Subject: Tracked bird-deterrent robot for airfields

Hello,

We are a small firm that builds airfield equipment to order, usually one machine per airport. We need a tracked robot that patrols the grass beside runways. It should drive birds off with a loudspeaker, thin out the insects that attract them with a lamp at night, and show the operator what is happening through a camera. We expect to build about 30 a year. Airports ask for different radios and sensors, so these must be easy to change.

It must cover 5 km of grass in a two-hour patrol on one charge, in rain, at -20 to +45 °C and in wind up to 20 m/s. Banks reach 15 degrees, and it must hold itself there with the power off. Mean ground pressure must stay below 15 kPa, or it ruts the strip. It has to keep within 100 mm of its planned line and know its heading at standstill.

The sound should reach 85 dB at 80 m. The operator must be able to aim it through 300 degrees around the robot and from level to 80 degrees up without moving the robot, and half a turn may take 8 seconds.

Our trailer bay takes 1,250 mm in length, 900 mm in width and 1,400 mm in height, and 190 kg. Our 48 V dock gives 15 A and should refill the robot in three hours. It is a box 400 mm wide and 200 mm high. Its two contacts spring out 30 mm, 164 mm apart and 159 mm above the ground.

It must stop for obstacles, and for a stop button on the robot or on the remote control. No part may work loose, since debris endangers aircraft. A mechanic should change a worn track with hand tools without taking the running gear apart, and the insect catch should be emptied without tools.

Regards

## Design

**What the grass and the bank demand**

1. **Loads.** I size for the full 190 kg, which is 1,864 N. A 15-degree bank takes 482 N. Soft grass, at an assumed rolling resistance of 15 %, takes another 270 N. The tracks must therefore pull 752 N together, or 376 N each.

2. **Belt width.** The outer ground wheels stand 524 mm apart. Two 160 mm belts give 1,864 / (2 × 0.160 × 0.524) = 11.1 kPa. Belts of 100 mm would give 17.8 kPa and rut the strip.

**Keeping the belts down and tight**

3. **Sprung wheels.** Rigid wheels would put the load on one or two of them at each bump. Each side instead has two swing arms and a rocking bogie, on coil springs. From standing, an arm's wheel can rise about 18 mm and drop 6 mm. Rubber buffers on the hull limit the arms, so the side plate comes off without freeing a spring.

4. **Belt tension.** A plain screw would lose tension as the belt beds in, and a free spring would let the idler retreat under braking. The idler rides on a crank pushed by a spring of about 12.5 N/mm. Squeezed from 160 to 100 mm, it gives 750 N, which keeps an estimated 800 N in the belt. The brake pulls 2 N m × 30 / 0.086 m = 698 N. A sleeve on the adjusting nut lets the spring yield by only 3 mm.

5. **Belt change.** Running the same nut forward unloads the spring and lets the crank swing back. With the side plate and the sprocket's outer rim off, the belt slips over the wheels. The front pivot is then a cantilever under belt tension, so a welded ring doubles the 5 mm hull side there.

**Driving and holding**

6. **Motors.** Each track has a 500 W, 1.6 N m motor on a 30:1 planetary gearbox, rated at 45 N m on the sprocket. The belt's cords run at 86 mm radius, so the bank needs 376 × 0.086 = 32.3 N m. A 20:1 gearbox would give 32 N m before losses, which is too little. At 100 rpm and 540 mm per turn, the robot makes 3.2 km/h.

7. **Turning on the spot.** With an assumed friction of 0.7, scrubbing needs 0.7 × 1,864 × 0.524 / 4 = 171 N m. That is 276 N per track, or 416 N with rolling resistance. The rated pull is 523 N.

8. **Sprocket shaft.** Belt pull must not reach the gearbox, so two 6206 bearings in a separate housing carry the shaft. Two runs at 800 N plus 523 N of drive make 2,123 N. The sprocket overhangs, so the outer bearing takes 2,123 × 82 / 38 = 4.6 kN, or 5.7 kN at the 90 N m peak, within its static rating of about 11 kN. Windows in the sprocket's rims let the lugs push soil out.

**Heavy things low, wide things high**

9. **Hull and deck.** The deck is 536 mm wide, but the belts leave only 460 mm between them. A deck directly on the hull would foul them. A pedestal lifts its underside to 572 mm and houses the electronics. The hull is mild steel, because its sides carry the axles in welded nuts. Pedestal and deck are aluminium 5052, since weight up there costs stability.

10. **Battery.** A patrol at 500 W mean uses 1,000 Wh. A 48 V, 20 Ah pack holds 960 Wh, so I take 30 Ah, or 1,440 Wh. The 16 kg pack stands on a tray under the hull and is lowered out with a jack. Taking it out upward would mean removing the deck and the electronics first.

11. **Docking.** The brass contacts sit in the rear panel at the dock's spacing and height. Each is 56 × 25 mm, which forgives a crooked approach. The dock passes between the belts and under the brow at 222 mm.

**Aiming sound past the lamp**

12. **Pan and tilt.** Turning the whole robot would scrub the grass and could not raise the sound. The horn pans 165 degrees each way and tilts from level to upright.

13. **Pan drive.** Wind at 20 m/s puts about 48 N on the 378 mm mouth, at most 103 mm from the axis, or 5 N m. The worm motor alone gives 5.3 N m. A 20:80 gear pair raises that to about 20 N m after losses and slows it to 33 degrees per second. The worm locks itself. The tilt motor gives 15 N m and has a spring brake.

14. **Insect lamp.** It stands behind the horn, where the deck is 104 mm higher, to make room for a funnel and a catch tray. Earthed and live wires alternate with 10.7 mm of air between them. The earthed ones stand 19 mm apart and would let a finger through, so a steel guard encloses them; its 6 mm slots lie 10 mm outside the live wires. With the tray out, a hand could come up the funnel. Bars across its outlet, 19 mm apart and 144 mm below the live cage, let only fingers in. A spring plunger locks the tray, which slides out by hand.

15. **Position and sight.** Two satellite antennas on posts at opposite corners stand 965 mm apart, so heading is known at standstill. A scanner and a driving camera look ahead under the deck's nose. A bought pan-tilt dome camera serves the operator.

**Making 30 a year**

- **Hull, pedestal, deck:** laser-cut, bent, welded and powder coated. Changed sensor holes need only a new cutting file.
- **Road wheels, idlers, rollers:** turned acetal with a groove for the belt's lugs. Fourteen per robot in three sizes do not justify moulds.
- **Arms and cranks:** laser-cut aluminium 6061 plate, reamed in a jig, with pressed-in steel hubs for the bushes.
- **Horn bell:** vacuum-formed ASA, which needs only one simple tool.
- **Lamp's finger guard:** laser-cut stainless sheet, rolled and welded to the earthed rings.
- **Horn throat, brackets and can, lamp housing:** sintered PA12, because bosses, ducts and seats come in one piece.
- **Bought:** belts, geared motors, bearings, battery, drives, computer, radios, cameras, scanner and loudspeaker driver.

**Leads**

- Power runs from the battery through a main fuse and a contactor to the drives.
- Leads climb inside the pedestal's legs to two sockets and the pan-tilt controller on the deck floor. The deck shell's plugs are reached through a hatch in its step.
- The horn's leads pass a slip ring in the hollow pan spindle. Three 2 A rings per pole carry the loudspeaker's 4.2 A.

**Assembly and service**

1. Weld and coat hull, pedestal and deck.
2. Fit drives, axles, arms, springs and wheels.
3. Slip on the belts, fit the outer rims, set the tension and close the side plates.
4. Fit the power tray, raise the battery, close panel and hatches, then fit fan and electronics tray.
5. Bolt on the pedestal, then the deck floor.
6. Lower the equipped deck shell, screw it down and plug it in.
7. Slide in the insect tray.

**Check against the brief**

- **Size:** met without the bumpers, 1,111 × 805 × 1,231 mm in 1,250 × 900 × 1,400 mm. From 0.9 m/s down a bank, the brakes need at least 190 × 0.9² / (2 × (1,395 − 482)) = 0.084 m of bumper at each end. The bay leaves 139 mm for both, so the bumpers must come off for the trailer.
- **190 kg:** to be tested. The budget was 150 kg, but the pieces add up to an estimated 172 kg, without bumpers.
- **Ground pressure:** met, 11.1 kPa mean at 190 kg against 15 kPa.
- **5 km in two hours:** to be tested. Full speed gives 6.5 km, but the 500 W draw and the battery's capacity at -20 °C are unproven. The patrol needs 1,000 / 1,440 = 69 % of it; if frost leaves less, the pack must be larger or start warm.
- **15-degree bank:** straight climb met in still air, 45 against 32.3 N m. A turn on the spot there needs about (376 + 276) × 0.086 = 56 N m, above the rating but below the 90 N m peak, and only 4 N m below the 60 N m to which the track in reverse must be limited, and is to be tested. Holding met, 1,395 against 482 N. Grip on wet grass and stability are to be tested; the estimated tipping angle is 33 degrees.
- **-20 to +45 °C:** missed at the hot end. The closed hull sheds heat only through its walls, so after a patrol at 45 °C the battery is warmer than 45 °C, above which such cells should not be charged, and the dock cannot refill it until it cools. The pack needs cells that may be charged at the temperature it reaches, which has to be measured. The cold end is to be tested: in frost, a heater must warm the cells before they charge.
- **Rain:** to be tested. Foam gaskets seal the hull's hatches, but the wheel bearings have nothing except their own seals against water and mud.
- **Wind:** met for aiming, 20 and 15 N m against 5 N m. Driving isn't shown: at the horn's 48 N / (0.378 m)², a headwind on the full 0.805 × 1.231 m outline adds 333 N and brings the climb to 46.6 N m, above the rating. The true area and the tipping moment have to be worked out.
- **85 dB at 80 m:** to be tested. With 140 W, horn and driver must give 102 dB at 1 W and 1 m.
- **Aiming:** movement met, 330 degrees around, 0 to 90 degrees up, half a turn in 5.5 s, against 300 degrees, 80 degrees and 8 s. Toward the rear the lamp masks part of a level beam, so the sound's reach there is to be tested.
- **100 mm line keeping and heading:** to be tested.
- **Dock:** fit met, 400 mm between belts 460 mm apart and 200 mm under 222 mm. Charging takes 30 Ah / 15 A = 2 h plus the final taper, to be tested.
- **Stops:** button and remote met, on two channels that also close the brakes. Obstacle stops are missed: they go through the computer, outside that loop. Pressure-sensitive bumpers at both ends, clear of the dock, must therefore open both stop channels. Their depth, which depends on the stopping distance, still to be measured, and a mounting that comes off for the trailer have to be worked out.
- **Loose parts:** screws into metal are locked; to be tested by vibration.
- **Track change:** to be tested.
- **Insect tray:** met, no tools.
- **Changing radios and sensors:** to be tested. They are held by screws and nuts, but the radio antennas' nuts and the screws of remote receiver and dome camera lie inside the deck shell, which would have to come off. Three hatches in the deck floor, two of 136 × 62 mm at the rear and one of 130 × 90 mm under the dome, let a hand reach them from below instead. The farthest nut is √(175² + 38²) = 179 mm away, barely within a hand's length of about 190 mm; whether hand and spanner get there is to be tested, and if not, the opening must move.

These weak spots stay open:

- The rear towing ears hang to 41 mm above the ground. If they catch in the grass, they must sit higher.
- The finger guard covers a third of the insect grid, so the catch may suffer and has to be measured. A thin tool can still reach the live wires, so their supply is current-limited; its safety must be checked to IEC 60335-2-59.
- The horn clears the lamp by only an estimated 25 mm, to be confirmed over its whole travel.
- Horn and lamp block part of the dome camera's rear view. The buyer has to say whether the rest is enough.
- The drives' 90 N m peak would pull 1,047 N and could slacken a belt in reverse, so the drives must be set to at most 60 N m in reverse, which pulls 698 N against the belt's 800 N. The model doesn't have that limit yet.

Next, since the model that follows has no bumpers yet, and no cells chosen for the heat:

1. Work out and draw the bumpers; without them I do not release it.
2. Choose the pack's cells once its temperature is measured, also before release.

design.py (build123d, millimetres) builds the pieces and their assembly, and ends with product, the parts list, where each made piece names the folder of its shop programs. Its other words: bodies: what moves as one, the first standing still; joins: how the copies of a body hold; joints: a tree, each at 0 in the pose drawn; stops: copies that meet at the end of a range; loops: pins that close a linkage; couples: gears, screws, belts and cables; rolls: how it runs on the floor; springs: their two ends; cables: drawn only; order: each copy with the way it comes from, and how far; show: about six seconds of the product at work; along: threaded on before the wire is fixed; yearly: how many are made in a year; spec: the ratings, loads, sizes and flows of such a product; drives: what moves each axis. Part 1 of 6:

FILE: design.py
"""Tracked airport bird-deterrent robot: two sprung rubber tracks, a welded hull, a pedestal, and a deck with insect lamp, pan-tilt horn and camera."""
from functools import cache
from itertools import pairwise
from math import acos, atan2, cos, degrees, hypot, pi, radians, sin, sqrt, tan

from build123d import *


UP, DOWN, RIGHT, LEFT, AHEAD, BACK = (0, 0, 1), (0, 0, -1), (1, 0, 0), (-1, 0, 0), (0, 1, 0), (0, -1, 0)
SIDES = (1, -1)
PITCH = {3: 0.5, 4: 0.7, 5: 0.8, 6: 1.0, 8: 1.25, 10: 1.5, 12: 1.75}
CLEAR = {3: 3.4, 4: 4.5, 5: 5.5, 6: 6.6, 8: 9.0, 10: 10.5, 12: 13.5}
CLINCH = {4: 5.4, 6: 8.7, 8: 10.5}  # holes for self-clinching nuts
WELD_NUTS = {8: (14, 6.5, 10.5, 0.9), 12: (19, 10, 14.8, 1.4)}  # DIN 929: across flats, height, the hole that its centring collar needs, and the collar's length
LEAD_IN, KEY_PRESS = 0.5, 0.03
EDGE_BREAK = 0.3  # on cut edges that a hand meets. It is drawn where the polisher makes it, and left square where router or tumbler do
SEAT_R, K6 = 30.99, 0.005  # N7 seat for a bearing or seal of 62; what a k6 journal has on its radius
FOAM_T, GASKET_T, WASHER = 3, 2, (6.4, 12, 1.6)  # foam gaskets as cut, and as squeezed by a third, down to the spacers in their holes
THICK_FOAM_T, THICK_GAP = 6, 4  # the same under the pedestal and the battery's straps
RUBBER_T, SEAL_T = 1.5, 1.2  # flat rubber seals as cut and as squeezed, by 20 %

# Tracks. Places along the robot are (y, z).
TRACK_X, TRACK_W, CARCASS, TREAD, CORD = 310, 160, 14, 10, 5
LUGS, LUG_W, LUG_H = 48, 18, 14
SPROCKET, SPROCKET_R, SPROCKET_T, TEETH = (-385, 152), 81, 20, 12
BELT_PITCH = round(2 * pi * (SPROCKET_R + CORD) / TEETH)  # 45: the belt is 2160 long on its cords
RIM_W, RIM_WEB, RIM_PCD, RIM_BORE, TOOTH_ROOT_R, MUD_WINDOW, MUD_PCD = 30, 6, 112, 94, 58, 18, 131
CARRIERS, CARRIER_R = [(-298, 269), (85, 293)], 34
IDLER, IDLER_R = (388, 268), 57
WHEEL_R, WHEEL_W, WHEEL_PITCH = 46, 96, 262
WHEEL_BORE, CARRIER_BORE, GROOVE_W, GROOVE_DEPTH, AXLE_THREAD = 36, 24, LUG_W + 4, LUG_H + 2, 26
WHEEL_Z = WHEEL_R + CARCASS + TREAD
ROAD_WHEELS = [(-245 + k * WHEEL_PITCH, WHEEL_Z) for k in range(3)] + [(362, 131)]
PIVOTS = [(-97, 196), (-97 + WHEEL_PITCH, 196), (360, 194)]
PIVOT_OF = (0, 1, 2, 2)  # the last two wheels share a rocking bogie
ARM_X, ARM_T, ARM_R, BOSS_R, ARM_EYES = 235, 20, 17, 22, (25, 16)
ARM_RANGE, STOP_REACH, STOP_WAYS, BUFFER, STOP_HOLE, LOBE_R = (-2.5, 6.5), 55, (270, 270, 180), (20, 28, 18), 36.6, 26  # standing, the arms have sunk by 2.5 of their 9 degrees
STOP_FOOT, STOP_WASHER, STOP_END = (27, 14), (13, 24, 2.5), ARM_X + ARM_T - 1  # the buffer lies between a shoulder of its sleeve and a washer
HUB_L, HUB_D, PIVOT_D, BUSH_D, BUSH_L = 73.9, 27, 18, 20, 16
AXLE_HEX, SPACER_HEX, STUD_L, STUD_PILOT = 27, 19, 17, (14.5, 2)  # axles screw from outside into M12 weld nuts
DOUBLER = (26, 70)  # round the front pivot's nut: while the belt is set with the side plate off, that axle bends the hull's side with 105 N m
# Standing, with 800 N in the belt, the springs of rear arm, middle arm and bogie bear 610, 450 and 890 N; under full braking the bogie keeps over 2 degrees of travel
SPRING_US, SPRING_WIRES, SPRING_COILS, SPRING_FREES, SPRING_L, SPRING_D = (130, 130, 108), (5.5, 5, 5.5), (9, 10, 9), (101, 104, 106), 90, 32
SEAT_T, SEAT_H, SEAT_TAB, ARM_TAB, TENON_W, TENON_PLAY = 8, 28, 18, 6, 20, 0.4
PLATE_X, PLATE_T = TRACK_X + TRACK_W // 2 + 3, 3  # the belt passes inside the plate when the arms swing up
PLATE_POST, PLATE_SLOT, NECK_D = (-262, 222), 20, 18
WHEEL_X, AXLE_END, SPRING_X = TRACK_X - WHEEL_W / 2, TRACK_X + WHEEL_W / 2 + 5, ARM_X + ARM_T / 2
# The idler rides on a crank outside the wheels. A spring of 750 N on a rod keeps 800 N in the belt, more than the brake's pull of 700 N, so that no run goes slack in reverse.
# The nut's sleeve lets the idler yield by 3 only. The nuts lie 120 behind the idler's rim, where a spanner reaches them inside the belt
CRANK_X, CRANK_RANGE, CLIP_XS = 2 * TRACK_X - ARM_X - ARM_T, (-2.3, 15), (ARM_X + HUB_L + 1.1, 2 * TRACK_X - ARM_X + 1.1)
CRANK_SPARE = 4  # degrees more of the idler's slot, for a belt that comes short
JACK_X, JACK_WAY, JACK_REACH, JACK_T, JACK_BLOCK_R, JACK_TRAVEL = 248, radians(185), 300, 10, 17, (3, 17.8)
JACK_EYE, JACK_SHANK, JACK_START, JACK_L, JACK_THREADS = (12, 32, 16), (50, 22), 30, 320, (180, 28)  # a rod end to DIN ISO 12240-4; the rod is plain where it slides in the block
JACK_SPRING_L, JACK_SPRING_FREE, JACK_SPRING_D, JACK_SPRING_WIRE, JACK_SPRING_COILS = 100, 160, 32, 4.5, 16
JACK_HEX, JACK_LOCK, JACK_WASHER = (24, 14), (12, 18, 6), (19, 34, 3)
JACK_SLEEVE = (13, 18, JACK_WASHER[2] + JACK_SPRING_L - JACK_TRAVEL[0])
IDLER_GROOVES = [(19, CRANK_X - WHEEL_X + 0.3, CRANK_X - WHEEL_X + 1.6), (9, CRANK_X - JACK_X + 8.3, CRANK_X - JACK_X + 9.5)]

# Track drive, measured outward from the gearbox's face
DRIVE_X, DRIVE_HOLE, DRIVE_PCD, GEARBOX_PCD, MOTOR_PCD = 212, 106, 128, 90, 90
DRIVE_FLANGE, DRIVE_BEARINGS, GEARBOX_L, MOTOR_L, TRACK_RATIO = (8, 19), (8, 46), 88, 116, 30
SPROCKET_Z, SPROCKET_BORE, SPROCKET_KEYWAY, SPROCKET_PILOT = TRACK_X - SPROCKET_T / 2 - DRIVE_X, 30, (8, 18.3), 64
SPROCKET_HUB, HUB_FLANGE, HUB_PCD, DRIVE_KEY_L = (SPROCKET_Z - 10, SPROCKET_Z + 32), (92, 6), 78, 40
O_RING_GROOVE, O_RING_DEPTH, SHAFT_GROOVE = (54.3, 57.8), 1.9, (28.6, DRIVE_BEARINGS[0] - 1.75, DRIVE_BEARINGS[0] - 0.15)
SHAFT_KEYSEATS = [(r, 8, 4, (z, z + DRIVE_KEY_L)) for r, z in ((12.5, -42.5), (15, SPROCKET_HUB[0] + 0.5))]  # shaft radius, width, depth, ends

# Hull
HULL_X, SIDE_T, FLOOR_T, TOP_T, SKIN_T = 220, 5, 2.5, 3, 2
HULL_IN = HULL_X - SIDE_T
PIVOT_GROOVES = [(17, x - HULL_X, x - HULL_X + 1.3) for x in CLIP_XS]  # for the circlip of a swing arm, and for that of bogie and crank
HULL_REAR, HULL_FRONT, HULL_LOW, HULL_TOP, NOSE_CUT = -460, 430, 75, 350, 105
EARS, EAR_D, EAR_L = [((452, 172), 165), ((-330, 59), 90)], 18, 60  # a shackle's hole in each end of a hull side, and the way to the ear's root
HOOD_TOP_Y, HOOD_SIDE_Y, HOOD_NOSE, HOOD_LOW, BROW_Z = -317, -480, (112, -507), 250, 222
HOOD_L, HOOD_SLOPE = hypot(HOOD_TOP_Y - HOOD_NOSE[1], HULL_TOP - HOOD_LOW), atan2(HULL_TOP - HOOD_LOW, HOOD_TOP_Y - HOOD_NOSE[1])
HOOD = Plane((0, HOOD_TOP_Y, HULL_TOP), RIGHT, (0, -sin(HOOD_SLOPE), cos(HOOD_SLOPE)))
HOOD_HATCH = [(150, -22, 8), (-150, -22, 8), (-150, -112, 8), (-108, -198, 8), (108, -198, 8), (150, -112, 8)]
HOOD_OPENING = [(128, -60, 12), (-128, -60, 12), (-128, -108, 12), (-100, -164, 12), (100, -164, 12), (128, -108, 12)]
HOOD_SCREWS, HOOD_HATCH_T, PULL_W = [(113, -42), (-113, -42), (0, -181)], 4, 48
DOCK_SENSOR_Z, DOCK_SENSOR = 236, (42, 14)
PANEL, PANEL_T, PANEL_Z, PANEL_WINDOW = (430, 144), 3, 148, (390, 110)
PANEL_Y = HULL_REAR - GASKET_T - PANEL_T
PANEL_SCREWS = [(s * x, -60) for s in SIDES for x in (53, 158)] + [(s * 206, -60 + 41 * k) for s in SIDES for k in range(4)]
PANEL_RIB, PANEL_RIB_UP = (370, 30), 56  # the panel's top edge has no screws, and a rib inside holds it on its gasket
INSULATOR, INSULATOR_UP, INSULATOR_BOSS = (266, 60, 4), 11, (236, 36, 12)
INSULATOR_SCREWS, INSULATOR_HOLE = [(x, v) for x in (-126, 0, 126) for v in (-24, 24)], 3.6  # ISO 273 coarse
CONTACT, CONTACT_X, CONTACT_SCREW_X = (56, 25, 12), 82, 16
CONTACT_Z, TERMINAL_SLEEVE, LUG_T, LUG_L = INSULATOR[2] + 1 - CONTACT[2], (5.3, 10, 9), 1, 18
REAR_SONARS = [(s * 172, 39) for s in SIDES]
FRONT_HATCH, FRONT_OPENING, FRONT_Z, FRONT_SCREWS = (420, 152), (380, 112), 266, [(100 * k, v * 66) for k in range(-2, 3) for v in SIDES]
FRONT_FITTING_XS, FRONT_FITTING_UP = (130, -130, 50, -50), 14  # two sonars, breather, power switch
RAIL_X, RAIL, RAIL_Y = 118, (16, 10), (165, 315)
RAIL_TOP = HULL_LOW + FLOOR_T + RAIL[1]
BATTERY, BATTERY_Y, PAD_T, STRAP_YS = (196, 290, 200), -45, 3, (-125, 35)
POLE_Y, SIGNAL_X = BATTERY[1] / 2 - 25, -54
BELLY, BELLY_T, BELLY_OPENING, BELLY_Z = (300, 390), 4, (256, 346), HULL_LOW - GASKET_T  # the battery stands on a tray that is screwed under the floor
BELLY_SCREWS = [(s * 139, 92 * k) for s in SIDES for k in range(-2, 3)] + [(s * 46, v * 184) for s in SIDES for v in SIDES]
BATTERY_TOP = BELLY_Z + PAD_T + BATTERY[2]
STRAP, STRAP_W, STRAP_R, STRAP_STUD_X = (BATTERY[0] / 2 + 3, 125, BATTERY_TOP + THICK_GAP - BELLY_Z), 30, 3, 115
END_STOP, END_STOP_Y, END_STUDS = (120, 26, 35), BATTERY[1] / 2 + 0.5, [(s * 40, 16) for s in SIDES]
BATTERY_STUDS = [(s * STRAP_STUD_X, y - BATTERY_Y) for y in STRAP_YS for s in SIDES] + [(x, v * (END_STOP_Y + y)) for v in SIDES for x, y in END_STUDS]
BELLY_DRAIN, FAN_AT, FAN, FAN_PITCH = (112, 0), (75, -265), (60, 25), 50
FAN_SCREWS = [(FAN_AT[0] + s * FAN_PITCH / 2, FAN_AT[1] + v * FAN_PITCH / 2) for s in SIDES for v in SIDES]
TRAY_T, POWER_TRAY, POWER_TRAY_Y = 3, (324, 160), 240
POWER_TRAY_SCREWS = [(s * RAIL_X, POWER_TRAY_Y + v) for s in SIDES for v in (-65, 65)]
MOUNTS, MOUNT_H = [(s * 110, y) for s in SIDES for y in (-220, 130)], 15
POWER_Z, ELECTRONICS_Z = RAIL_TOP + TRAY_T, HULL_TOP + MOUNT_H + TRAY_T
BOARD, BOARD_AT, BOARD_LIFT = (120, 90, 1.6), (-62, -10), 7
BOARD_HOLES = [(x, v * y) for x, y in ((54, 39), (4, 22), (-54, 39)) for v in SIDES]
BOARD_PLUGS = {"supply": (38.5, 33), "coil": (20, 33), "drive enable": (2, 33), "pan-tilt": (-18, 33), "markers": (-38, 33),
               "stop button": (-38, -33), "remote stop": (-18, -33), "computer": (2, -33), "status": (20, -33), "insect lamp": (38, -33)}
TRAY_SLOT_X, TRAY_SLOT_Y, TRAY_SLOT = 112, 72, (24, 68, 8)

# Pedestal
SILL_Z, DECK_Z, LEG_X, WALL_T, LEG_CAP_T = 468, 572, 177, 2.5, 5
PEDESTAL_Z, PEDESTAL_LAND, FOOT_T, FOOT_IN, FOOT_OPENING = HULL_TOP + THICK_GAP, 16, 4, 136, (-298, 398)
FOOT_TOP = PEDESTAL_Z + FOOT_T
REAR_LEG, FRONT_LEG, APRON = (-216, -140), (86, 162), [(162, 405), (404, FOOT_TOP + WALL_T)]
LEAN = (REAR_LEG[0] - HOOD_TOP_Y) / (DECK_Z - HULL_TOP)
LEGS = [(s * (LEG_X + HULL_X) / 2, sum(leg) / 2) for s in SIDES for leg in (REAR_LEG, FRONT_LEG)]
LEG_BOLT_Y, LEG_CABLE_D, LEG_LANE = 24, 26, 5.5
PEDESTAL_BOLTS, APRON_SCREWS = [(s * 149, -190 + 90 * k) for s in SIDES for k in range(4)], [(s * x, 417) for s in SIDES for x in (118, 182)]
SILL_OPENING, SILL_HATCH, SILL_Y = (308, 342), (348, 382), -50
SILL_SCREWS = [(s * 164, v * 181) for s in SIDES for v in (-1, 0, 1)] + [(0, v * 181) for v in SIDES]
PLINTH_X, PLINTH_Y, PLINTH_Z, PLINTH_CAP_T, PLINTH_SKIRT = 75, (275, 420), 475, 3, 19
SCANNER_Y, SCANNER_PCD, SENSOR_Z, GUARD_WAY, GUARD = 328, 56, PLINTH_Z + PLINTH_CAP_T + SEAL_T, 60, (58, 82, 80)
SENSOR_SCREWS = [(s * SCANNER_PCD / sqrt(8), SCANNER_Y + v * SCANNER_PCD / sqrt(8)) for s in SIDES for v in SIDES]
FRONT_CAMERA, FRONT_CAMERA_Z, FRONT_CAMERA_SCREWS = (84, 40, 3), 425, [(s * 35, 0) for s in SIDES]  # on the plinth's front, below the scanner's plane

# Deck
DECK_T, DECK_LOW, DECK_HIGH, DECK_STEP = 2.5, 653, 757, (-152, -97)
DECK_X, DECK_END_X, DECK_REAR, DECK_FRONT, DECK_CUT, DECK_R = 268, 200, -562, 523, 90, 20
DECK_FLOOR_Z = DECK_Z + DECK_T
DOOR_Y, DOOR_TOP, DOOR_WRAP = -254, 715, 76
INSECT_TRAY, INSECT_TRAY_T, GUIDE_T = ((-95, DECK_X - DECK_T), (-445, -265), 65), 1.5, 2
PLUNGER, PLUNGER_HOLE, PLUNGER_PULL, TRAY_OUT = (200, sum(INSECT_TRAY[1]) / 2), 10, 4, 250  # a captive plunger locks the tray shut, and catches it when drawn
DRAINS = [(x, PLUNGER[1] + 40) for x in (-60, 160)]  # rain that blows into the funnel leaves through tray and floor
RIB_YS, RIB_FOOT, RIB_NUT, RIB_NUT_XS, LEDGE_NUT_X = (REAR_LEG[0] - DECK_T, FRONT_LEG[1] - WALL_T), 26, 16, (-245, 245), 120  # the ribs stand on the legs
FLOOR_SCREWS = ([(x, y + way * RIB_NUT) for y, way in zip(RIB_YS, (-1, 1)) for x in RIB_NUT_XS]
                + [(s * LEDGE_NUT_X, y) for y in (DECK_REAR + DECK_T + RIB_NUT, DECK_FRONT - DECK_T - RIB_NUT) for s in SIDES])
POSTS, POST_D, POST_WALL, POST_PCD, CUP_Z, CUP_H = [(-205, -470, DECK_HIGH), (205, 404, DECK_LOW)], 54, 2, 34, 1150, 45
STRUT_W, STRUT_CAP_T, STRUT_FOOT_T, STRUT_NUTS = 61, 6, 5, [(42, v * 18) for v in SIDES]
STRUT_SCREWS = [(x + s * u, y + s * v) for (x, y, z), s in zip(POSTS, SIDES) for u, v in STRUT_NUTS]
POST_HOLE, ANTENNA_THREAD = 16, (18, 1)  # a TNC plug passes; through-hole antenna mount M18 x 1
RADIO_ANTENNAS = [(s * 168, -523) for s in SIDES]
STATUS_LAMP, STOP_BUTTON = (234, -198), (-234, -198)
RADIO_Z, RADIO_SCREW_X, MARKER_Z = 664, 24, 614
CAMERA, CAMERA_R, CAMERA_BASE, CAMERA_TILT_Z, CAMERA_PCD = (0, 425), 62, 62, 128, 90
DECK_GLANDS = [(128, 135), (98, 5)]
STEP_HATCH, STEP_OPENING, STEP_SCREWS = (420, 108), (380, 68), [(40 * k, v * 44) for k in range(-5, 6, 2) for v in SIDES]  # in the deck's step, over the plugs
DECK_PLUG_H, LATCH = 30, (10, 10, 1.5, 0.6)  # width, length, thickness and barb of a plug's two latches
WHIP_LEAD_OFF = 4.7  # the whip's lead passes the deck's grommet so far behind the lamp's
# Openings in the deck's floor and their places: under radio antennas and remote receiver, and under the dome camera. Their covers face down and need no gasket
FLOOR_HATCHES = [((136, 62), [(-62, -498), (110, -498)]), ((130, 90), [CAMERA])]
FLOOR_HATCH_SCREWS = [[(s * (w / 2 + 8), v * (h / 2 - 9)) for s in SIDES for v in SIDES] for (w, h), places in FLOOR_HATCHES]
FLOOR_HATCH_NUTS = [(x + u, y + v) for (opening, places), screws in zip(FLOOR_HATCHES, FLOOR_HATCH_SCREWS) for x, y in places for u, v in screws]

# Earth studs on hull top, pedestal foot, electronics tray and deck floor (x, y), and on the deck's rear rib (x, z). The coat is masked round each
EARTH_HULL, EARTH_FOOT, EARTH_TRAY, EARTH_FLOOR, EARTH_RIB = (165, -275), (146, -145), (100, -82), (160, -70), (66, 715)
EARTH_STUD, EARTH_WASHER = (5, 16), (5.3, 10, 0.6)

# Insect lamp, measured up from the deck
LAMP, ROD_R, ROD_D, LAMP_BASE_H, CAGE_TOP = (0, -360), 148, 10, 14, 313
FUNNEL_R, FUNNEL_OUTLET, FUNNEL_DEPTH = 134, 62, 100  # the mouth is wider than the grid
CAP_R, BRIM_R, BRIM, CAP_TOP, DUSK_SENSOR_Z, BRIM_VENTS, BRIM_VENT_Z = 138, 162, (310, 343), 429, 379, (-61, -53), 324
CAP_PLATE_T, CAP_BOSS_H, CAGE_WASHER, CARRIER_SCREWS = 8, 11, (6.4, 18, 1.6), [(0, v * 31) for v in SIDES]
CAGE_SLEEVE, CAGE_LOCK = (6.4, 10, LAMP_BASE_H), (6.4, 11, 0.7)  # the cage's screws clamp metal on metal, and their toothed washers bite on bare spots under the deck
GRID_RS, GRID_WIRES, WIRE_D, RING_W, RING_T = (120, 113), 36, 1.6, 6, 1.5  # the outer cage is earthed, the inner one live
STANDOFF_R, STANDOFF_H, STANDOFF_WAYS = 50, 30, (90, 30)  # three below and three above carry the live cage
FINGER_GUARD, GUARD_SLOT, GUARD_SLOTS = (248.2, 251.2, CAGE_TOP - LAMP_BASE_H - 2 * RING_T), (6, 68), (96, 4)  # it stands between the earthed rings, 10 outside the live wires
TUBE, SOCKET_SCREW_X, LAMP_LEAD, LAMP_LEAD_HOLE, GRID_LEADS = (68, 258), 28, [(93, -93), (-31, -144)], 14, [(-20, -121), (0, 109)]
LAMP_GROMMET = LAMP[0] + LAMP_LEAD[1][0], LAMP[1] + LAMP_LEAD[1][1], DECK_HIGH

# Horn pan, measured up from the deck
PAN, PAN_R, PAN_H, PAN_PCD, PAN_BEARINGS, SPINDLE_TOP, SPINDLE_PCD = (0, 93), 107, 54, 202, (0, 34), 72, 72
MODULE, BACKLASH, GEAR_TEETH, PINION_TEETH, GEAR_FACE, PAN_STOP_R = 1.25, 0.1, 80, 20, (18, 30), 40
PINION_X = MODULE * (GEAR_TEETH + PINION_TEETH) / 2
PAN_SCREWS_AT, PAN_KEYSEAT, GEAR_KEYWAY, SPINDLE_GROOVE, SPINDLE_BORE, PAN_MOTOR_PILOT = 30, (20, 8, 4, (13, 31)), (8, 23.3), (37.5, -2, -0.15), 24, 30
PINION_KEYWAY, SPINDLE_LOW, HUB_SCREW_Z = (3, 6.4), -30, -25.5
PAN_MOTOR_SCREWS, ENCODER_SCREW_Y = [(PINION_X + s * 13, v * 22) for s in SIDES for v in SIDES], 44
PAN_GROOVE, PAN_GROOVE_DEPTH, SLIP_RING, SLIP_PLATE_Z, SLIP_SCREWS = (92.2, 94.9), 1.5, (22, 57, 2.4), SPINDLE_LOW - 3 - TRAY_T, [(0, v * 17.5) for v in SIDES]
PAN_POCKET, PAN_POCKET_DEPTH = (37, 92), 14
SHIELD_T, BAR_T, UPRIGHT_X, UPRIGHT_T, UPRIGHT_W, FOOT_W, GUSSET = 6, 8, 185, 20, 34, 44, (28, 50)
BAR_Z = DECK_LOW + SPINDLE_TOP + SHIELD_T
UPRIGHT_SCREW_Y, GUSSET_SCREW_X, GUSSET_SCREW_Z = 12, 11, 24

# Horn, measured along its own axis from the tilt axis
TILT_Z, TILT = 997, 48
MOUTH, MOUTH_R, MOUTH_Z, HORN_WALL, HORN_EDGE_R, BULKHEAD_Z, CAN, CAN_Z = 378, 32, 103, 3.4, 7, -40, 204, -97
FLARE = [(BULKHEAD_Z, 114, 100), (-4, 121, 102), (32, 133, 102), (68, 154, 99), (MOUTH_Z, 183, 94)]  # z, half width, corner radius
PAD_X, TRUNNION_PCD, CAP_PCD, TILT_MOTOR_PCD, DRIVER_PCD = 138, 64, 38, 35, 102
CAP_BORE, CAP_KEYWAY, CAP_BUSH, UPRIGHT_BORES = 12, (4, 7.8), (4.2, 9, 7), (29, 31.98)
CAP_WASHER, CAP_PLAY = (4.3, 12, 1), 0.4  # the washers are clamped on the bushes' sleeves, and the cap floats under them
# From the upright's inner face. Each ring of a tilt bearing lies between a shoulder and a circlip, so that the horn ties the uprights together
TILT_SEAT, JOURNAL_END = (3, 10), 13
SEAT_GROOVE, JOURNAL_GROOVE = (33.7, TILT_SEAT[0] - 1.45, TILT_SEAT[0] - 0.15), (19, TILT_SEAT[1] + 0.15, TILT_SEAT[1] + 1.45)  # to DIN 472 and DIN 471
TILT_STOP_R, TILT_STOP_WAYS, TILT_PIN = 31, (14, -104), (6, 18)  # the pins meet 3 degrees past each end of the tilt
TRUNNION_L, TRUNNION_END, PLUG_R, PLUG_Z = UPRIGHT_X - 2 - PAD_X, 10, 65, (28, 66, 100)
CAN_SCREWS, GLAND_Z, SLEEVE_HOLE_X = [(s * 72, v * 72) for s in SIDES for v in SIDES], -70, 82
CAN_SPOT_FACE = 1
ELBOW_H, ELBOW_L, ELBOW_TURN = 18, 38, 10  # the horn's gland: its outlet lies off the can's side, and is turned a little to the rear
HORN_LEAD_R, HORN_LEAD_BOW = 45, (-55, PAN[1] + 78, 850)  # 280 of free lead bend on 5 diameters or more through the whole tilt
RIM_HOLES, RIM_HOLE_D, HORN_WINDOW, BELL_GAP = [(s * 166, v * 166) for s in SIDES for v in SIDES], 5, (62, 9), 0.3
HORN_DRAIN_D, HORN_DRAIN_Z = 8, BULKHEAD_Z + 9  # at the low side of the bell's floor
THROAT_D, THROAT_Z, SLEEVE_R, SLEEVE_BORE, COLLAR_X = 50, BULKHEAD_Z + 6, 27, 47.4, (94, 104)

# Bought boxes with two feet: width, length, height, grams, places, name
UNITS = {
    "Servo drive": (34, 110, 110, 620, [(s * 85, POWER_TRAY_Y, POWER_Z) for s in SIDES], "servo drive 48 V 15 A, 30 A peak, CAN, with brake output and safe torque off"),
    "Converter 24 V": (30, 110, 80, 650, [(47, POWER_TRAY_Y, POWER_Z)], "fused DC-DC converter 48 V to 24 V 15 A"),
    "Converter 12 V": (30, 110, 70, 420, [(-47, POWER_TRAY_Y, POWER_Z)], "fused DC-DC converter 48 V to 12 V 10 A"),
    "Contactor": (50, 44, 60, 430, [(0, 200, POWER_Z)], "DC contactor 48 V 100 A with precharge and mirror contact, coil 24 V 4 W"),
    "Main fuse": (50, 50, 50, 260, [(0, 280, POWER_Z)], "battery isolator with 60 A fuse, two 10 A fused outlets and a minus busbar"),
    "Amplifier fuse": (24, 50, 30, 70, [(146, 200, POWER_Z)], "fuse holder 58 V with a 7.5 A blade fuse and a minus terminal"),
    "Computer": (180, 96, 50, 1500, [(-32, -140, ELECTRONICS_Z)], "fanless computer 12 V 30 W with CAN, RS-485, Ethernet and audio"),
    "Inertial unit": (36, 36, 22, 60, [(95, -140, ELECTRONICS_Z)], "inertial measurement unit 12 V, CAN"),
    "Amplifier": (100, 66, 45, 620, [(68, -10, ELECTRONICS_Z)], "fused, bridged class-D amplifier 48 V, 140 W into 8 ohm"),
    "Positioning receiver": (84, 50, 30, 260, [(-52, 88, ELECTRONICS_Z)], "two-antenna RTK satellite receiver 12 V 3 W"),
    "Router": (84, 50, 30, 300, [(52, 88, ELECTRONICS_Z)], "cellular router and PoE switch 12 V 15 W"),
    "Pan-tilt controller": (70, 70, 30, 240, [(0, -165, DECK_FLOOR_Z)], "two-axis motor driver 24 V 5 A with encoder inputs and brake output, RS-485, IP65"),
    "Deck socket": (40, 60, 42, 130, [(s * 110, -160, DECK_FLOOR_Z) for s in SIDES], "keyed modular connector socket with coaxial, Ethernet and 10 A contacts, IP65"),
    "Lamp ballast": (44, 84, 34, 240, [(LAMP[0] - 70, LAMP[1], DECK_HIGH + CAGE_TOP + CAP_BOSS_H)], "potted lamp ballast 24 V 15 W with dusk input"),
    "Grid transformer": (44, 84, 44, 380, [(LAMP[0] + 80, LAMP[1] + 10, DECK_HIGH + CAGE_TOP + CAP_BOSS_H)], "potted grid supply 24 V 10 W, 2.3 kV current-limited, with rain cut-out"),
}
UNIT_FOOT, UNIT_FOOT_T, SOCKET_H = 12, 3, 6


# ---------------------------------------------------------------- Places and features

def at(point, way=UP, x_dir=None):
    """A place whose z points along way."""
    return Plane(point, x_dir or (AHEAD if abs(tuple(way)[0]) > 0.9 else RIGHT), way).location


def spots(points, z, way=UP):
    return [at((x, y, z), way) for x, y in points]


def circle(d, count, start=0, centre=(0, 0)):
    return [(centre[0] + d / 2 * cos(a), centre[1] + d / 2 * sin(a)) for a in (radians(start) + 2 * pi * k / count for k in range(count))]


def oblong(w, h, r, y=0):
    """The rounded corners of a rectangle about (0, y)."""
    return [(s * w / 2, y + v * h / 2, r) for s, v in ((-1, -1), (1, -1), (1, 1), (-1, 1))]


def polar(origin, length, angle):
    return origin[0] + length * cos(angle), origin[1] + length * sin(angle)


def heading(a, b):
    return atan2(b[1] - a[1], b[0] - a[0])


def normals(wheels):
    """The outward direction of each straight of a band that runs anticlockwise round wheels (u, v, r)."""
    return [heading(a, b) - acos((a[2] - b[2]) / hypot(b[0] - a[0], b[1] - a[1])) for a, b in pairwise([*wheels, wheels[0]])]


def rounding(before, corner, after, r):
    """Start, middle and end of the arc of radius r in a corner."""
    u, v = (before - corner).normalized(), (after - corner).normalized()
    half = radians(u.get_angle(v)) / 2
    return corner + u * (r / tan(half)), corner + (u + v).normalized() * (r / sin(half) - r), corner + v * (r / tan(half))


class Outline(BaseSketchObject):
    """A closed outline through corners (x, y). A third number rounds that corner, or chamfers it if negative."""

    def __init__(self, *corners, mode=Mode.ADD):
        points, runs = [Vector(c[0], c[1]) for c in corners], []
        for k, (corner, size) in enumerate((points[k], c[2] if len(c) > 2 else 0) for k, c in enumerate(corners)):
            near = points[k - 1], points[(k + 1) % len(points)]
            runs.append(rounding(near[0], corner, near[1], size) if size > 0 else [corner - (n - corner).normalized() * size for n in near] if size else [corner])
        edges = []
        for run, following in pairwise([*runs, runs[0]]):
            edges += [Edge.make_three_point_arc(*run)] if len(run) == 3 else [Edge.make_line(*run)] if len(run) == 2 else []
            edges += [Edge.make_line(run[-1], following[0])] if (run[-1] - following[0]).length > 1e-6 else []
        super().__init__(Face(Wire(edges)), mode=mode)


class Folded(Outline):
    """The section of a sheet, t thick, that lies left of a line through corners and is bent to the inner radius r."""

    def __init__(self, corners, t, r, mode=Mode.ADD):
        ways = [heading(a, b) for a, b in pairwise(corners)]
        face, back = [], []
        for corner, coming, going in zip(corners, [ways[0], *ways], [*ways, ways[-1]]):
            turn = (going - coming + pi) % (2 * pi) - pi
            face.append((*corner, 0 if not turn else r + t if turn > 0 else r))
            back.append((*polar(corner, t / cos(turn / 2), coming + turn / 2 + pi / 2), 0 if not turn else r if turn > 0 else r + t))
        super().__init__(*face, *back[::-1], mode=mode)


class Band(BaseSketchObject):
    """What a band round the wheels (u, v, r) encloses."""

    def __init__(self, wheels, mode=Mode.ADD):
        ways, edges = normals(wheels), []
        for k, (wheel, following) in enumerate(pairwise([*wheels, wheels[0]])):
            wrap = (ways[k] - ways[k - 1]) % (2 * pi)
            edges.append(Edge.make_three_point_arc(*(polar(wheel, wheel[2], ways[k] - wrap * f) for f in (1, 0.5, 0))))
            edges.append(Edge.make_line(polar(wheel, wheel[2], ways[k]), polar(following, following[2], ways[k])))
        super().__init__(Face(Wire(edges)), mode=mode)


class Involute(BaseSketchObject):
    """A spur gear of 20 degrees; a tooth lies on +x."""

    def __init__(self, teeth, mode=Mode.ADD):
        pitch_r, pressure = MODULE * teeth / 2, radians(20)
        base, root, tip = pitch_r * cos(pressure), pitch_r - 1.25 * MODULE, pitch_r + MODULE
        half = lambda r: (pi * MODULE - 2 * BACKLASH) / (4 * pitch_r) + tan(pressure) - pressure - tan(acos(min(base / r, 1))) + acos(min(base / r, 1))
        radii, edges = [max(base, root), (max(base, root) + tip) / 2, tip], []
        for k in range(teeth):
            point = lambda r, side, tooth=k: polar((0, 0), r, 2 * pi * tooth / teeth + side * half(r))
            edges += [Edge.make_three_point_arc(*(point(r, side) for r in radii)) for side in SIDES]
            edges += [Edge.make_line(point(root, side), point(base, side)) for side in SIDES if base > root]
            edges += [Edge.make_line(point(tip, -1), point(tip, 1)), Edge.make_line(point(root, 1), point(root, -1, k + 1))]
        super().__init__(Face(Wire.combine(edges)[0]), mode=mode)


def turn(*profile, plane=Plane.XY, mode=Mode.ADD):
    """Revolves a profile of (r, z) corners about the plane's normal."""
    with BuildSketch(Plane(plane.origin, plane.x_dir, -plane.y_dir)) as section:
        Outline(*profile)
    revolve(section.sketch, Axis(plane.origin, plane.z_dir), mode=mode)


def block(xs, ys, zs, r=0, mode=Mode.ADD):
    """A block between the given limits, its upright edges rounded."""
    with BuildSketch(Plane.XY.offset(zs[0])) as plan:
        Outline((xs[0], ys[0], r), (xs[1], ys[0], r), (xs[1], ys[1], r), (xs[0], ys[1], r))
    extrude(plan.sketch, zs[1] - zs[0], UP, mode=mode)


def boss(places, d, height):
    with Locations(*places):
        Cylinder(d / 2, height, align=(Align.CENTER, Align.CENTER, Align.MIN))


def drill(places, d, depth):
    with Locations(*places):
        Hole(d / 2, depth)


def bore(places, d, depth):
    """A fitting hole with a lead-in at its mouth."""
    with Locations(*places):
        CounterSinkHole(d / 2, d / 2 + LEAD_IN, depth, 90)


def tap(places, d, depth):
    """A blind thread, with its core hole three pitches deeper."""
    drill(places, d, depth)
    drill(places, round(d - PITCH[d] + 0.01, 1), depth + 3 * PITCH[d])


def break_edges(sheet, t, size, toward=None):
    """Chamfers the cut edges of a sheet but for its round holes, on both sides or on the one that looks toward a way. A size of 0 leaves the blank as the laser cuts it."""
    across, beside = lambda edge: edge.geom_type == GeomType.LINE and edge.length < 1.5 * t, {}
    for face in sheet.faces():
        for edge in face.edges().filter_by(lambda edge: not across(edge) and not edge.is_closed):
            beside.setdefault(edge, []).append(face.normal_at(edge @ 0.5))
    if size:
        chamfer([edge for edge, ways in beside.items() if ways[0].dot(ways[-1]) < 0.5 and (toward is None or max(way.dot(toward) for way in ways) > 0.9)], size)


def keyseat(shaft_r, width, depth, zs):
    """A round-ended P9 seat for a DIN 6885 A key, on the +x side of a shaft."""
    with BuildSketch(Plane.YZ.offset(shaft_r - depth)) as seat:
        with Locations((0, sum(zs) / 2)):
            SlotOverall(zs[1] - zs[0], width - KEY_PRESS, rotation=90)
    extrude(seat.sketch, depth + 1, RIGHT, mode=Mode.SUBTRACT)


def keyway(width, to, zs):
    """A DIN 6885 keyway on the +x side of a bore."""
    block((0, to), (-width / 2, width / 2), zs, mode=Mode.SUBTRACT)


def flange(plane, a, b, angle, t, r):
    """Bends the edge a to b of a sheet that lies on the plane, left of that edge. Gives the plane of the flange: x from b to a, y away from the bend."""
    start, end, normal = plane.from_local_coords(a), plane.from_local_coords(b), plane.z_dir
    along = (end - start).normalized()
    axis = Axis(start + normal * (t + r if angle > 0 else -r), -along if angle > 0 else along)
    revolve(Face(Wire.make_polygon([start, end, end + normal * t, start + normal * t])), axis, abs(angle))
    swing = lambda v: v.rotate(Axis((0, 0, 0), axis.direction), abs(angle))
    return Plane(axis.position + swing(end - axis.position), -along, swing(normal))


def gasket(outer, inner, screws=(), t=FOAM_T):
    """A frame of self-adhesive closed-cell EPDM foam, as cut"""
    with BuildPart() as frame:
        with BuildSketch():
            Outline(*outer)
            Outline(*inner, mode=Mode.SUBTRACT)
        extrude(amount=t)
        if screws:
            drill(spots(screws, t), WASHER[1] - 0.4, t)  # they grip the spacers
    return frame.part


def hatch(outline, t, *holes):
    """A flat cover; holes are pairs of places and a diameter."""
    with BuildPart() as cover:
        with BuildSketch():
            Outline(*outline)
        extrude(amount=t)
        for points, d in holes:
            drill(spots(points, t), d, t)
    return cover.part


def arm_way(k):
    return heading(PIVOTS[k], ROAD_WHEELS[k])


def on_arm(k, up):
    """The point on the axis of arm k's spring that lies so far above the arm's middle line."""
    return polar(polar(PIVOTS[k], SPRING_US[k], arm_way(k)), up, arm_way(k) - pi / 2)


def on_jack(length):
    """The point on the jack's axis that lies so far behind the idler's."""
    return polar(IDLER, length, JACK_WAY)


def from_arm(k, point):
    """A point in the coordinates of arm k: its pivot is the origin, and its wheel lies on -x."""
    return polar((0, 0), hypot(point[0] - PIVOTS[k][0], point[1] - PIVOTS[k][1]), heading(PIVOTS[k], point) - arm_way(k) + pi)


BULKHEAD_HOLES = [([(0, 0)], THROAT_D), (circle(DRIVER_PCD, 4, 45), CLEAR[6]), ([(s * SLEEVE_HOLE_X, 0) for s in SIDES], 10), (CAN_SCREWS, CLEAR[4])]
ARM_STOPS = [polar(pivot, STOP_REACH, radians(way)) for pivot, way in zip(PIVOTS, STOP_WAYS)]
STUDS = [*CARRIERS, *PIVOTS, PLATE_POST]
BELT_WHEELS = [(*SPROCKET, SPROCKET_R), *((*ROAD_WHEELS[k], WHEEL_R) for k in (0, 2, 3)), (*IDLER, IDLER_R), *((*c, CARRIER_R) for c in CARRIERS[::-1])]


# ---------------------------------------------------------------- Running gear

def belt_stations(count, shift=0):
    """Evenly spaced places on the belt's cord line, from the back of the sprocket; x points outward."""
    ways, runs = normals(BELT_WHEELS), []
    for k, (wheel, following) in enumerate(pairwise([*BELT_WHEELS, BELT_WHEELS[0]])):
        runs.append((((ways[k] - ways[k - 1]) % (2 * pi)) * (wheel[2] + CORD), wheel, ways[k - 1], True))
        runs.append((sqrt((following[0] - wheel[0]) ** 2 + (following[1] - wheel[1]) ** 2 - (following[2] - wheel[2]) ** 2), wheel, ways[k], False))
    length, places = sum(run[0] for run in runs), []
    for k in range(count):
        s = (((pi - ways[-1]) % (2 * pi)) * (SPROCKET_R + CORD) + shift + k * length / count) % length
        for run, wheel, way, curved in runs:
            if s <= run:
                way += s / (wheel[2] + CORD) if curved else 0
                places.append(Location(polar(polar(wheel, wheel[2] + CORD, way), 0 if curved else s, way + pi / 2), degrees(way)))
                break
            s -= run
    return places


@cache
def make_track_belt():
    skin, third = CARCASS - CORD, TRACK_W / 3
    with BuildPart() as belt:
        for k, shift in enumerate((0, 3, 0)):  # the middle third of each cross bar is set ahead
            with BuildSketch(Plane.XY.offset(k * third - TRACK_W / 2)):
                Band([(u, v, r + CARCASS) for u, v, r in BELT_WHEELS])
                with Locations(*belt_stations(2 * LUGS, shift)):
                    Outline((skin - 3, -8), (skin + TREAD, -5.5), (skin + TREAD, 5.5), (skin - 3, 8))
                Band(BELT_WHEELS, mode=Mode.SUBTRACT)
            extrude(amount=third)
        with BuildSketch():  # drive and guide lugs
            with Locations(*belt_stations(LUGS)):
                Outline((0, 11), (-CORD - LUG_H, 5), (-CORD - LUG_H, -5), (0, -11))
        extrude(amount=LUG_W / 2, both=True)
    return belt.part


@cache
def make_side_plate():
    insets = (11, 11, 11, 10, 16, 19, 12)
    swings = [(wheel, PIVOTS[k], ARM_RANGE) for wheel, k in zip(ROAD_WHEELS, PIVOT_OF)] + [(IDLER, PIVOTS[2], (CRANK_RANGE[0] - CRANK_SPARE, CRANK_RANGE[1]))]
    with BuildPart() as plate:
        with BuildSketch():
            Band([(u, v, r - inset) for (u, v, r), inset in zip(BELT_WHEELS, insets)])
            with Locations(*STUDS):
                Circle(CLEAR[10] / 2, mode=Mode.SUBTRACT)
            for wheel, pivot, (low, high) in swings:  # the axles' necks run clear in these slots
                reach, way = hypot(wheel[0] - pivot[0], wheel[1] - pivot[1]), heading(pivot, wheel)
                SlotArc(Edge.make_three_point_arc(*(polar(pivot, reach, way - radians(a)) for a in (low - 0.5, 0, high + 0.5))), PLATE_SLOT, mode=Mode.SUBTRACT)
        extrude(amount=PLATE_T)
    return plate.part


@cache
def make_wheel(r, bore_d):
    """Twin treads with a groove for the belt's lugs, and a seat for a 6004 bearing in each face, 0.2 tight so that it still grips at 45 C"""
    w, groove, root, seat = WHEEL_W, GROOVE_W, r - GROOVE_DEPTH, 41.8 / 2
    shoulder = WHEEL_BORE / 2
    waist = [(shoulder, w - 14), (bore_d / 2, w - 14), (bore_d / 2, 14), (shoulder, 14)] if bore_d < WHEEL_BORE else []
    with BuildPart() as wheel:
        turn((seat, 0, -0.5), (r, 0, -1.5), (r, (w - groove) / 2), (root, (w - groove) / 2), (root, (w + groove) / 2), (r, (w + groove) / 2), (r, w, -1.5),
             (seat, w, -0.5), (seat, w - 12), (shoulder, w - 12), *waist, (shoulder, 12), (seat, 12))
    return wheel.part


def make_road_wheel():
    return make_wheel(WHEEL_R, WHEEL_BORE)


def make_idler():
    return make_wheel(IDLER_R, WHEEL_BORE)


def make_carrier_roller():
    return make_wheel(CARRIER_R, CARRIER_BORE)


def stud(across, length):
    """The hull end of an axle: an M12 stud with a pilot, and a hexagon to tighten it by"""
    d, pilot = STUD_PILOT
    turn((0, -STUD_L), (6, -STUD_L, -1.2), (6, -pilot), (d / 2, -pilot, -0.3), (d / 2, 0), (0, 0))
    with BuildSketch() as hexagon:
        RegularPolygon(across / 2, 6, major_radius=False)
    extrude(hexagon.sketch, length)


def clip_groove(d, near, far):
    turn((d / 2, near), (d, near), (d, far), (d / 2, far), mode=Mode.SUBTRACT)


@cache
def make_fixed_axle():
    collar, length = WHEEL_X - HULL_X, AXLE_END - HULL_X
    with BuildPart() as axle:
        stud(AXLE_HEX, collar - 3)
        turn((0, 0), (13, 0), (13, collar, -0.3), (10, collar), (10, length, -0.8), (0, length))
        tap([at((0, 0, length))], 10, AXLE_THREAD)
    return axle.part


@cache
def make_pivot_axle():  # it runs in the arm's bushes, and its end carries the side plate
    length, r = PLATE_X - HULL_X, PIVOT_D / 2 - 0.03
    with BuildPart() as axle:
        stud(AXLE_HEX, ARM_X - 1.1 - HULL_X)
        turn((0, 0), (r, 0), (r, length, -0.8), (0, length))
        for groove in PIVOT_GROOVES:
            clip_groove(*groove)
        tap([at((0, 0, length))], 10, AXLE_THREAD)
    return axle.part


@cache
def make_road_axle():
    spigot, collar, length = 0.5 - ARM_T, WHEEL_X - ARM_X - ARM_T, AXLE_END - ARM_X - ARM_T
    with BuildPart() as axle:
        turn((0, spigot), (7.98, spigot, -0.5), (7.98, 0), (13, 0, -0.3), (13, collar, -0.3), (10, collar), (10, length, -0.8), (0, length))
        tap([at((0, 0, spigot), DOWN), at((0, 0, length))], 10, AXLE_THREAD)
        drill([at((0, 0, length))], 10 - PITCH[10], length - spigot)
    return axle.part


@cache
def make_idler_axle():  # it points inward from the crank, and its end is the pin of the rod end
    spigot, collar, shoulder, pin = 0.5 - ARM_T, CRANK_X - WHEEL_X - WHEEL_W, CRANK_X - JACK_X - JACK_EYE[2] / 2 - 0.2, JACK_EYE[0] / 2 - 0.03
    end = IDLER_GROOVES[1][2] + 2.5
    with BuildPart() as axle:
        turn((0, spigot), (7.98, spigot, -0.5), (7.98, 0), (13, 0, -0.3), (13, collar, -0.3), (10, collar), (10, shoulder, -0.8), (pin, shoulder), (pin, end, -0.6), (0, end))
        for groove in IDLER_GROOVES:
            clip_groove(*groove)
        tap([at((0, 0, spigot), DOWN)], 10, AXLE_THREAD)
    return axle.part


@cache
def make_idler_neck():  # it clamps the axle in the crank, and runs in the side plate's slot
    length = PLATE_X + PLATE_T + 1 - CRANK_X - ARM_T
    with BuildPart() as neck:
        turn((5.25, 0), (13, 0, -0.3), (13, 5, -0.5), (NECK_D / 2, 5), (NECK_D / 2, length, -0.3), (5.25, length))
    return neck.part


@cache
def make_axle_cap():  # it seats on the axle's end and leaves the wheel 0.3 of end play
    length = PLATE_X - AXLE_END
    with BuildPart() as cap:
        turn((10.05, -4.7, -0.3), (13, -4.7, -0.3), (13, length, -0.5), (5.25, length), (5.25, 0), (10.05, 0))
    return cap.part


@cache
def make_road_axle_cap():  # its neck runs in the side plate's slot
    length = PLATE_X + PLATE_T + 1 - AXLE_END
    with BuildPart() as cap:
        turn((10.05, -4.7, -0.3), (13, -4.7, -0.3), (13, length - 8, -0.5), (NECK_D / 2, length - 8), (NECK_D / 2, length, -0.3), (5.25, length), (5.25, 0), (10.05, 0))
    return cap.part


@cache
def make_plate_spacer():
    with BuildPart() as spacer:
        stud(SPACER_HEX, PLATE_X - HULL_X)
        tap([at((0, 0, PLATE_X - HULL_X))], 10, AXLE_THREAD)
    return spacer.part


@cache
def make_arm_hub():  # it is pressed into an arm up to its shoulder, and sets the two bushes 58 apart
    seat = ARM_EYES[0] / 2 + 0.04
    with BuildPart() as hub:
        turn((BUSH_D / 2, 0, -LEAD_IN), (seat, 0, -0.6), (seat, ARM_T), (HUB_D / 2, ARM_T), (HUB_D / 2, HUB_L, -0.5), (BUSH_D / 2, HUB_L, -LEAD_IN))
    return hub.part


@cache
def make_stop_sleeve():  # it carries the buffer, and its foot spreads the load on the hull's side
    (foot, foot_l), (inside, shoulder), length = STOP_FOOT, STOP_WASHER[:2], STOP_END - HULL_X
    with BuildPart() as sleeve:
        turn((inside / 2, 0), (foot / 2, 0, -0.3), (foot / 2, foot_l, -0.5), (shoulder / 2, foot_l), (shoulder / 2, length - BUFFER[2], -0.3), (BUFFER[0] / 2, length - BUFFER[2]),
             (BUFFER[0] / 2, length, -LEAD_IN), (inside / 2, length))
    return sleeve.part


def eyes(axles):
    """Reams a lever for its hub and its axles."""
    for points, d in zip(([(0, 0)], axles), ARM_EYES):
        bore(spots(points, ARM_T) + spots(points, 0, DOWN), d, ARM_T)


def arm(k):
    """Arm k, with a tab that guides the spring, and a lobe whose hole meets the hull's buffer at both ends of the swing"""
    axles = [from_arm(k, wheel) for wheel, pivot in zip(ROAD_WHEELS, PIVOT_OF) if pivot == k]
    lobe = from_arm(k, polar(PIVOTS[k], STOP_REACH, radians(STOP_WAYS[k] + sum(ARM_RANGE) / 2)))
    with BuildPart() as lever:
        with BuildSketch():
            Band([(*eye, ARM_R) for eye in [(0, 0), *axles]])
            Band([(0, 0, BOSS_R), (*lobe, LOBE_R)])
            with Locations((-SPRING_US[k], ARM_R)):
                Outline((-ARM_TAB / 2, -1), (ARM_TAB / 2, -1), (ARM_TAB / 2, 12, 2), (-ARM_TAB / 2, 12, 2))
        extrude(amount=ARM_T)
        drill(spots([lobe], ARM_T), STOP_HOLE, ARM_T)
        eyes(axles)
    return lever.part


@cache
def make_swing_arm():
    return arm(0)


@cache
def make_bogie_arm():
    return arm(2)


@cache
def make_idler_crank():
    reach = hypot(IDLER[0] - PIVOTS[2][0], IDLER[1] - PIVOTS[2][1])
    with BuildPart() as crank:
        with BuildSketch():
            Band([(0, 0, BOSS_R), (reach, 0, ARM_R)])
        extrude(amount=ARM_T)
        eyes([(reach, 0)])
    return crank.part

@cache
def make_spring_seat():  # its tenon is welded into the hull's side, and its tab guides the spring
    middle, low, high = SPRING_X - HULL_X, (SEAT_H - TENON_W) / 2, (SEAT_H + TENON_W) / 2
    tip, tab = middle + SPRING_D / 2, SEAT_TAB / 2
    with BuildPart() as seat:
        with BuildSketch():
            Outline((0, 0), (middle - tab, 0), (middle - tab, -12, 3), (middle + tab, -12, 3), (middle + tab, 0), (tip, 0, 1), (tip, 8, 3), (0, SEAT_H), (0, high), (-SIDE_T, high), (-SIDE_T, low), (0, low))
        extrude(amount=SEAT_T / 2, both=True)
    return seat.part


def arm_spring(k):
    return make_ring(SPRING_D - 2 * SPRING_WIRES[k], SPRING_D, SPRING_L)


def make_rear_spring():
    return arm_spring(0)


def make_suspension_spring():
    return arm_spring(1)


def make_bogie_spring():
    return arm_spring(2)


@cache
def make_pivot_doubler():  # it is welded round both rims
    return make_ring(*DOUBLER, SIDE_T)


@cache
def make_jack_screw():
    return make_pin(12, JACK_L)


@cache
def make_jack_spring():
    return make_ring(JACK_SPRING_D - 2 * JACK_SPRING_WIRE, JACK_SPRING_D, JACK_SPRING_L)


@cache
def make_jack_nut():  # the spring's washer sits on its hexagon; its sleeve guides the spring, and stops at the block
    (across, high), (inside, outside, length) = JACK_HEX, JACK_SLEEVE
    with BuildPart() as nut:
        with BuildSketch():
            RegularPolygon(across / 2, 6, major_radius=False)
        extrude(amount=-high)
        turn((0, 0), (outside / 2, 0), (outside / 2, length, -0.3), (0, length))
        drill([at((0, 0, length))], inside, length)
        drill([at((0, 0, 0))], 12, high)
    return nut.part


@cache
def make_jack_block():
    half, middle, r = TENON_W / 2, JACK_X - HULL_X, JACK_BLOCK_R
    with BuildPart() as jack:
        with BuildSketch():
            Outline((r, 0), (r, middle), (-r, middle), (-r, 0), (-half, 0), (-half, -SIDE_T), (half, -SIDE_T), (half, 0))
            with Locations((0, middle)):
                Circle(r)
        extrude(amount=JACK_T)
        drill(spots([(0, middle)], JACK_T), CLEAR[12], JACK_T)
    return jack.part


# ---------------------------------------------------------------- Track drive

@cache
def make_drive_housing():
    (foot, face), (inner, outer), nose = DRIVE_FLANGE, DRIVE_BEARINGS, 72
    with BuildPart() as housing:  # seats for two 6206 bearings and a 40 x 62 x 7 seal
        turn((35, 0, -0.5), (DRIVE_HOLE / 2 - 0.2, 0, -0.8), (DRIVE_HOLE / 2 - 0.2, foot), (73, foot, -0.5), (73, face, -1), (37, face), (37, nose, -1),
             (SEAT_R, nose, -1), (SEAT_R, outer), (27, outer), (27, inner + 16), (SEAT_R, inner + 16), (SEAT_R, 4, -0.5), (35, 4))
        turn(*((r, foot) for r in O_RING_GROOVE), *((r, foot + O_RING_DEPTH) for r in O_RING_GROOVE[::-1]), mode=Mode.SUBTRACT)
        drill(spots(circle(DRIVE_PCD, 6, 30), face), CLEAR[5], face)
        drill(spots(circle(GEARBOX_PCD, 4, 45), face), CLEAR[6], face)
    return housing.part


@cache
def make_sprocket_shaft():
    (groove, near, far), collar, shoulder, end = SHAFT_GROOVE, DRIVE_BEARINGS[1] + 16, SPROCKET_HUB[0], SPROCKET_HUB[1] - 0.5
    with BuildPart() as shaft:
        turn((0, -45), (12.49, -45, -0.8), (12.49, 2), (15 + K6, 2, -0.8), (15 + K6, near), (groove / 2, near), (groove / 2, far), (15 + K6, far), (15 + K6, collar),
             (20, collar, -1), (20, shoulder, -1), (14.99, shoulder), (14.99, end, -0.5), (0, end))
        for seat in SHAFT_KEYSEATS:
            keyseat(*seat)
        tap([at((0, 0, end))], 10, AXLE_THREAD)
    return shaft.part


@cache
def make_sprocket_hub():
    (near, far), (d, t), face, pilot = SPROCKET_HUB, HUB_FLANGE, SPROCKET_Z + SPROCKET_T, SPROCKET_PILOT / 2 - 0.1
    with BuildPart() as hub:
        turn((SPROCKET_BORE / 2, near, -LEAD_IN), (23, near, -0.5), (23, face - 4), (pilot, face - 4, -0.5), (pilot, face), (d / 2, face, -0.3), (d / 2, face + t, -0.5), (23, face + t),
             (23, far, -0.5), (SPROCKET_BORE / 2, far))
        keyway(*SPROCKET_KEYWAY, SPROCKET_HUB)
        drill(spots(circle(HUB_PCD, 6), face + t), CLEAR[6], t)
    return hub.part


@cache
def make_sprocket():
    root = TOOTH_ROOT_R - SPROCKET_R
    with BuildPart() as sprocket:
        with BuildSketch():
            Circle(SPROCKET_R)
            with PolarLocations(SPROCKET_R, TEETH, 180):  # the gaps reach 9 past the lugs
                Outline((3, 13), (-LUG_H - 3, 6), (root, 6, 4), (root, -6, 4), (-LUG_H - 3, -6), (3, -13), mode=Mode.SUBTRACT)
            Circle(SPROCKET_PILOT / 2, mode=Mode.SUBTRACT)
        extrude(amount=SPROCKET_T)
        drill(spots(circle(RIM_PCD, 4, 45) + circle(HUB_PCD, 6), SPROCKET_T), 6, SPROCKET_T)
    return sprocket.part
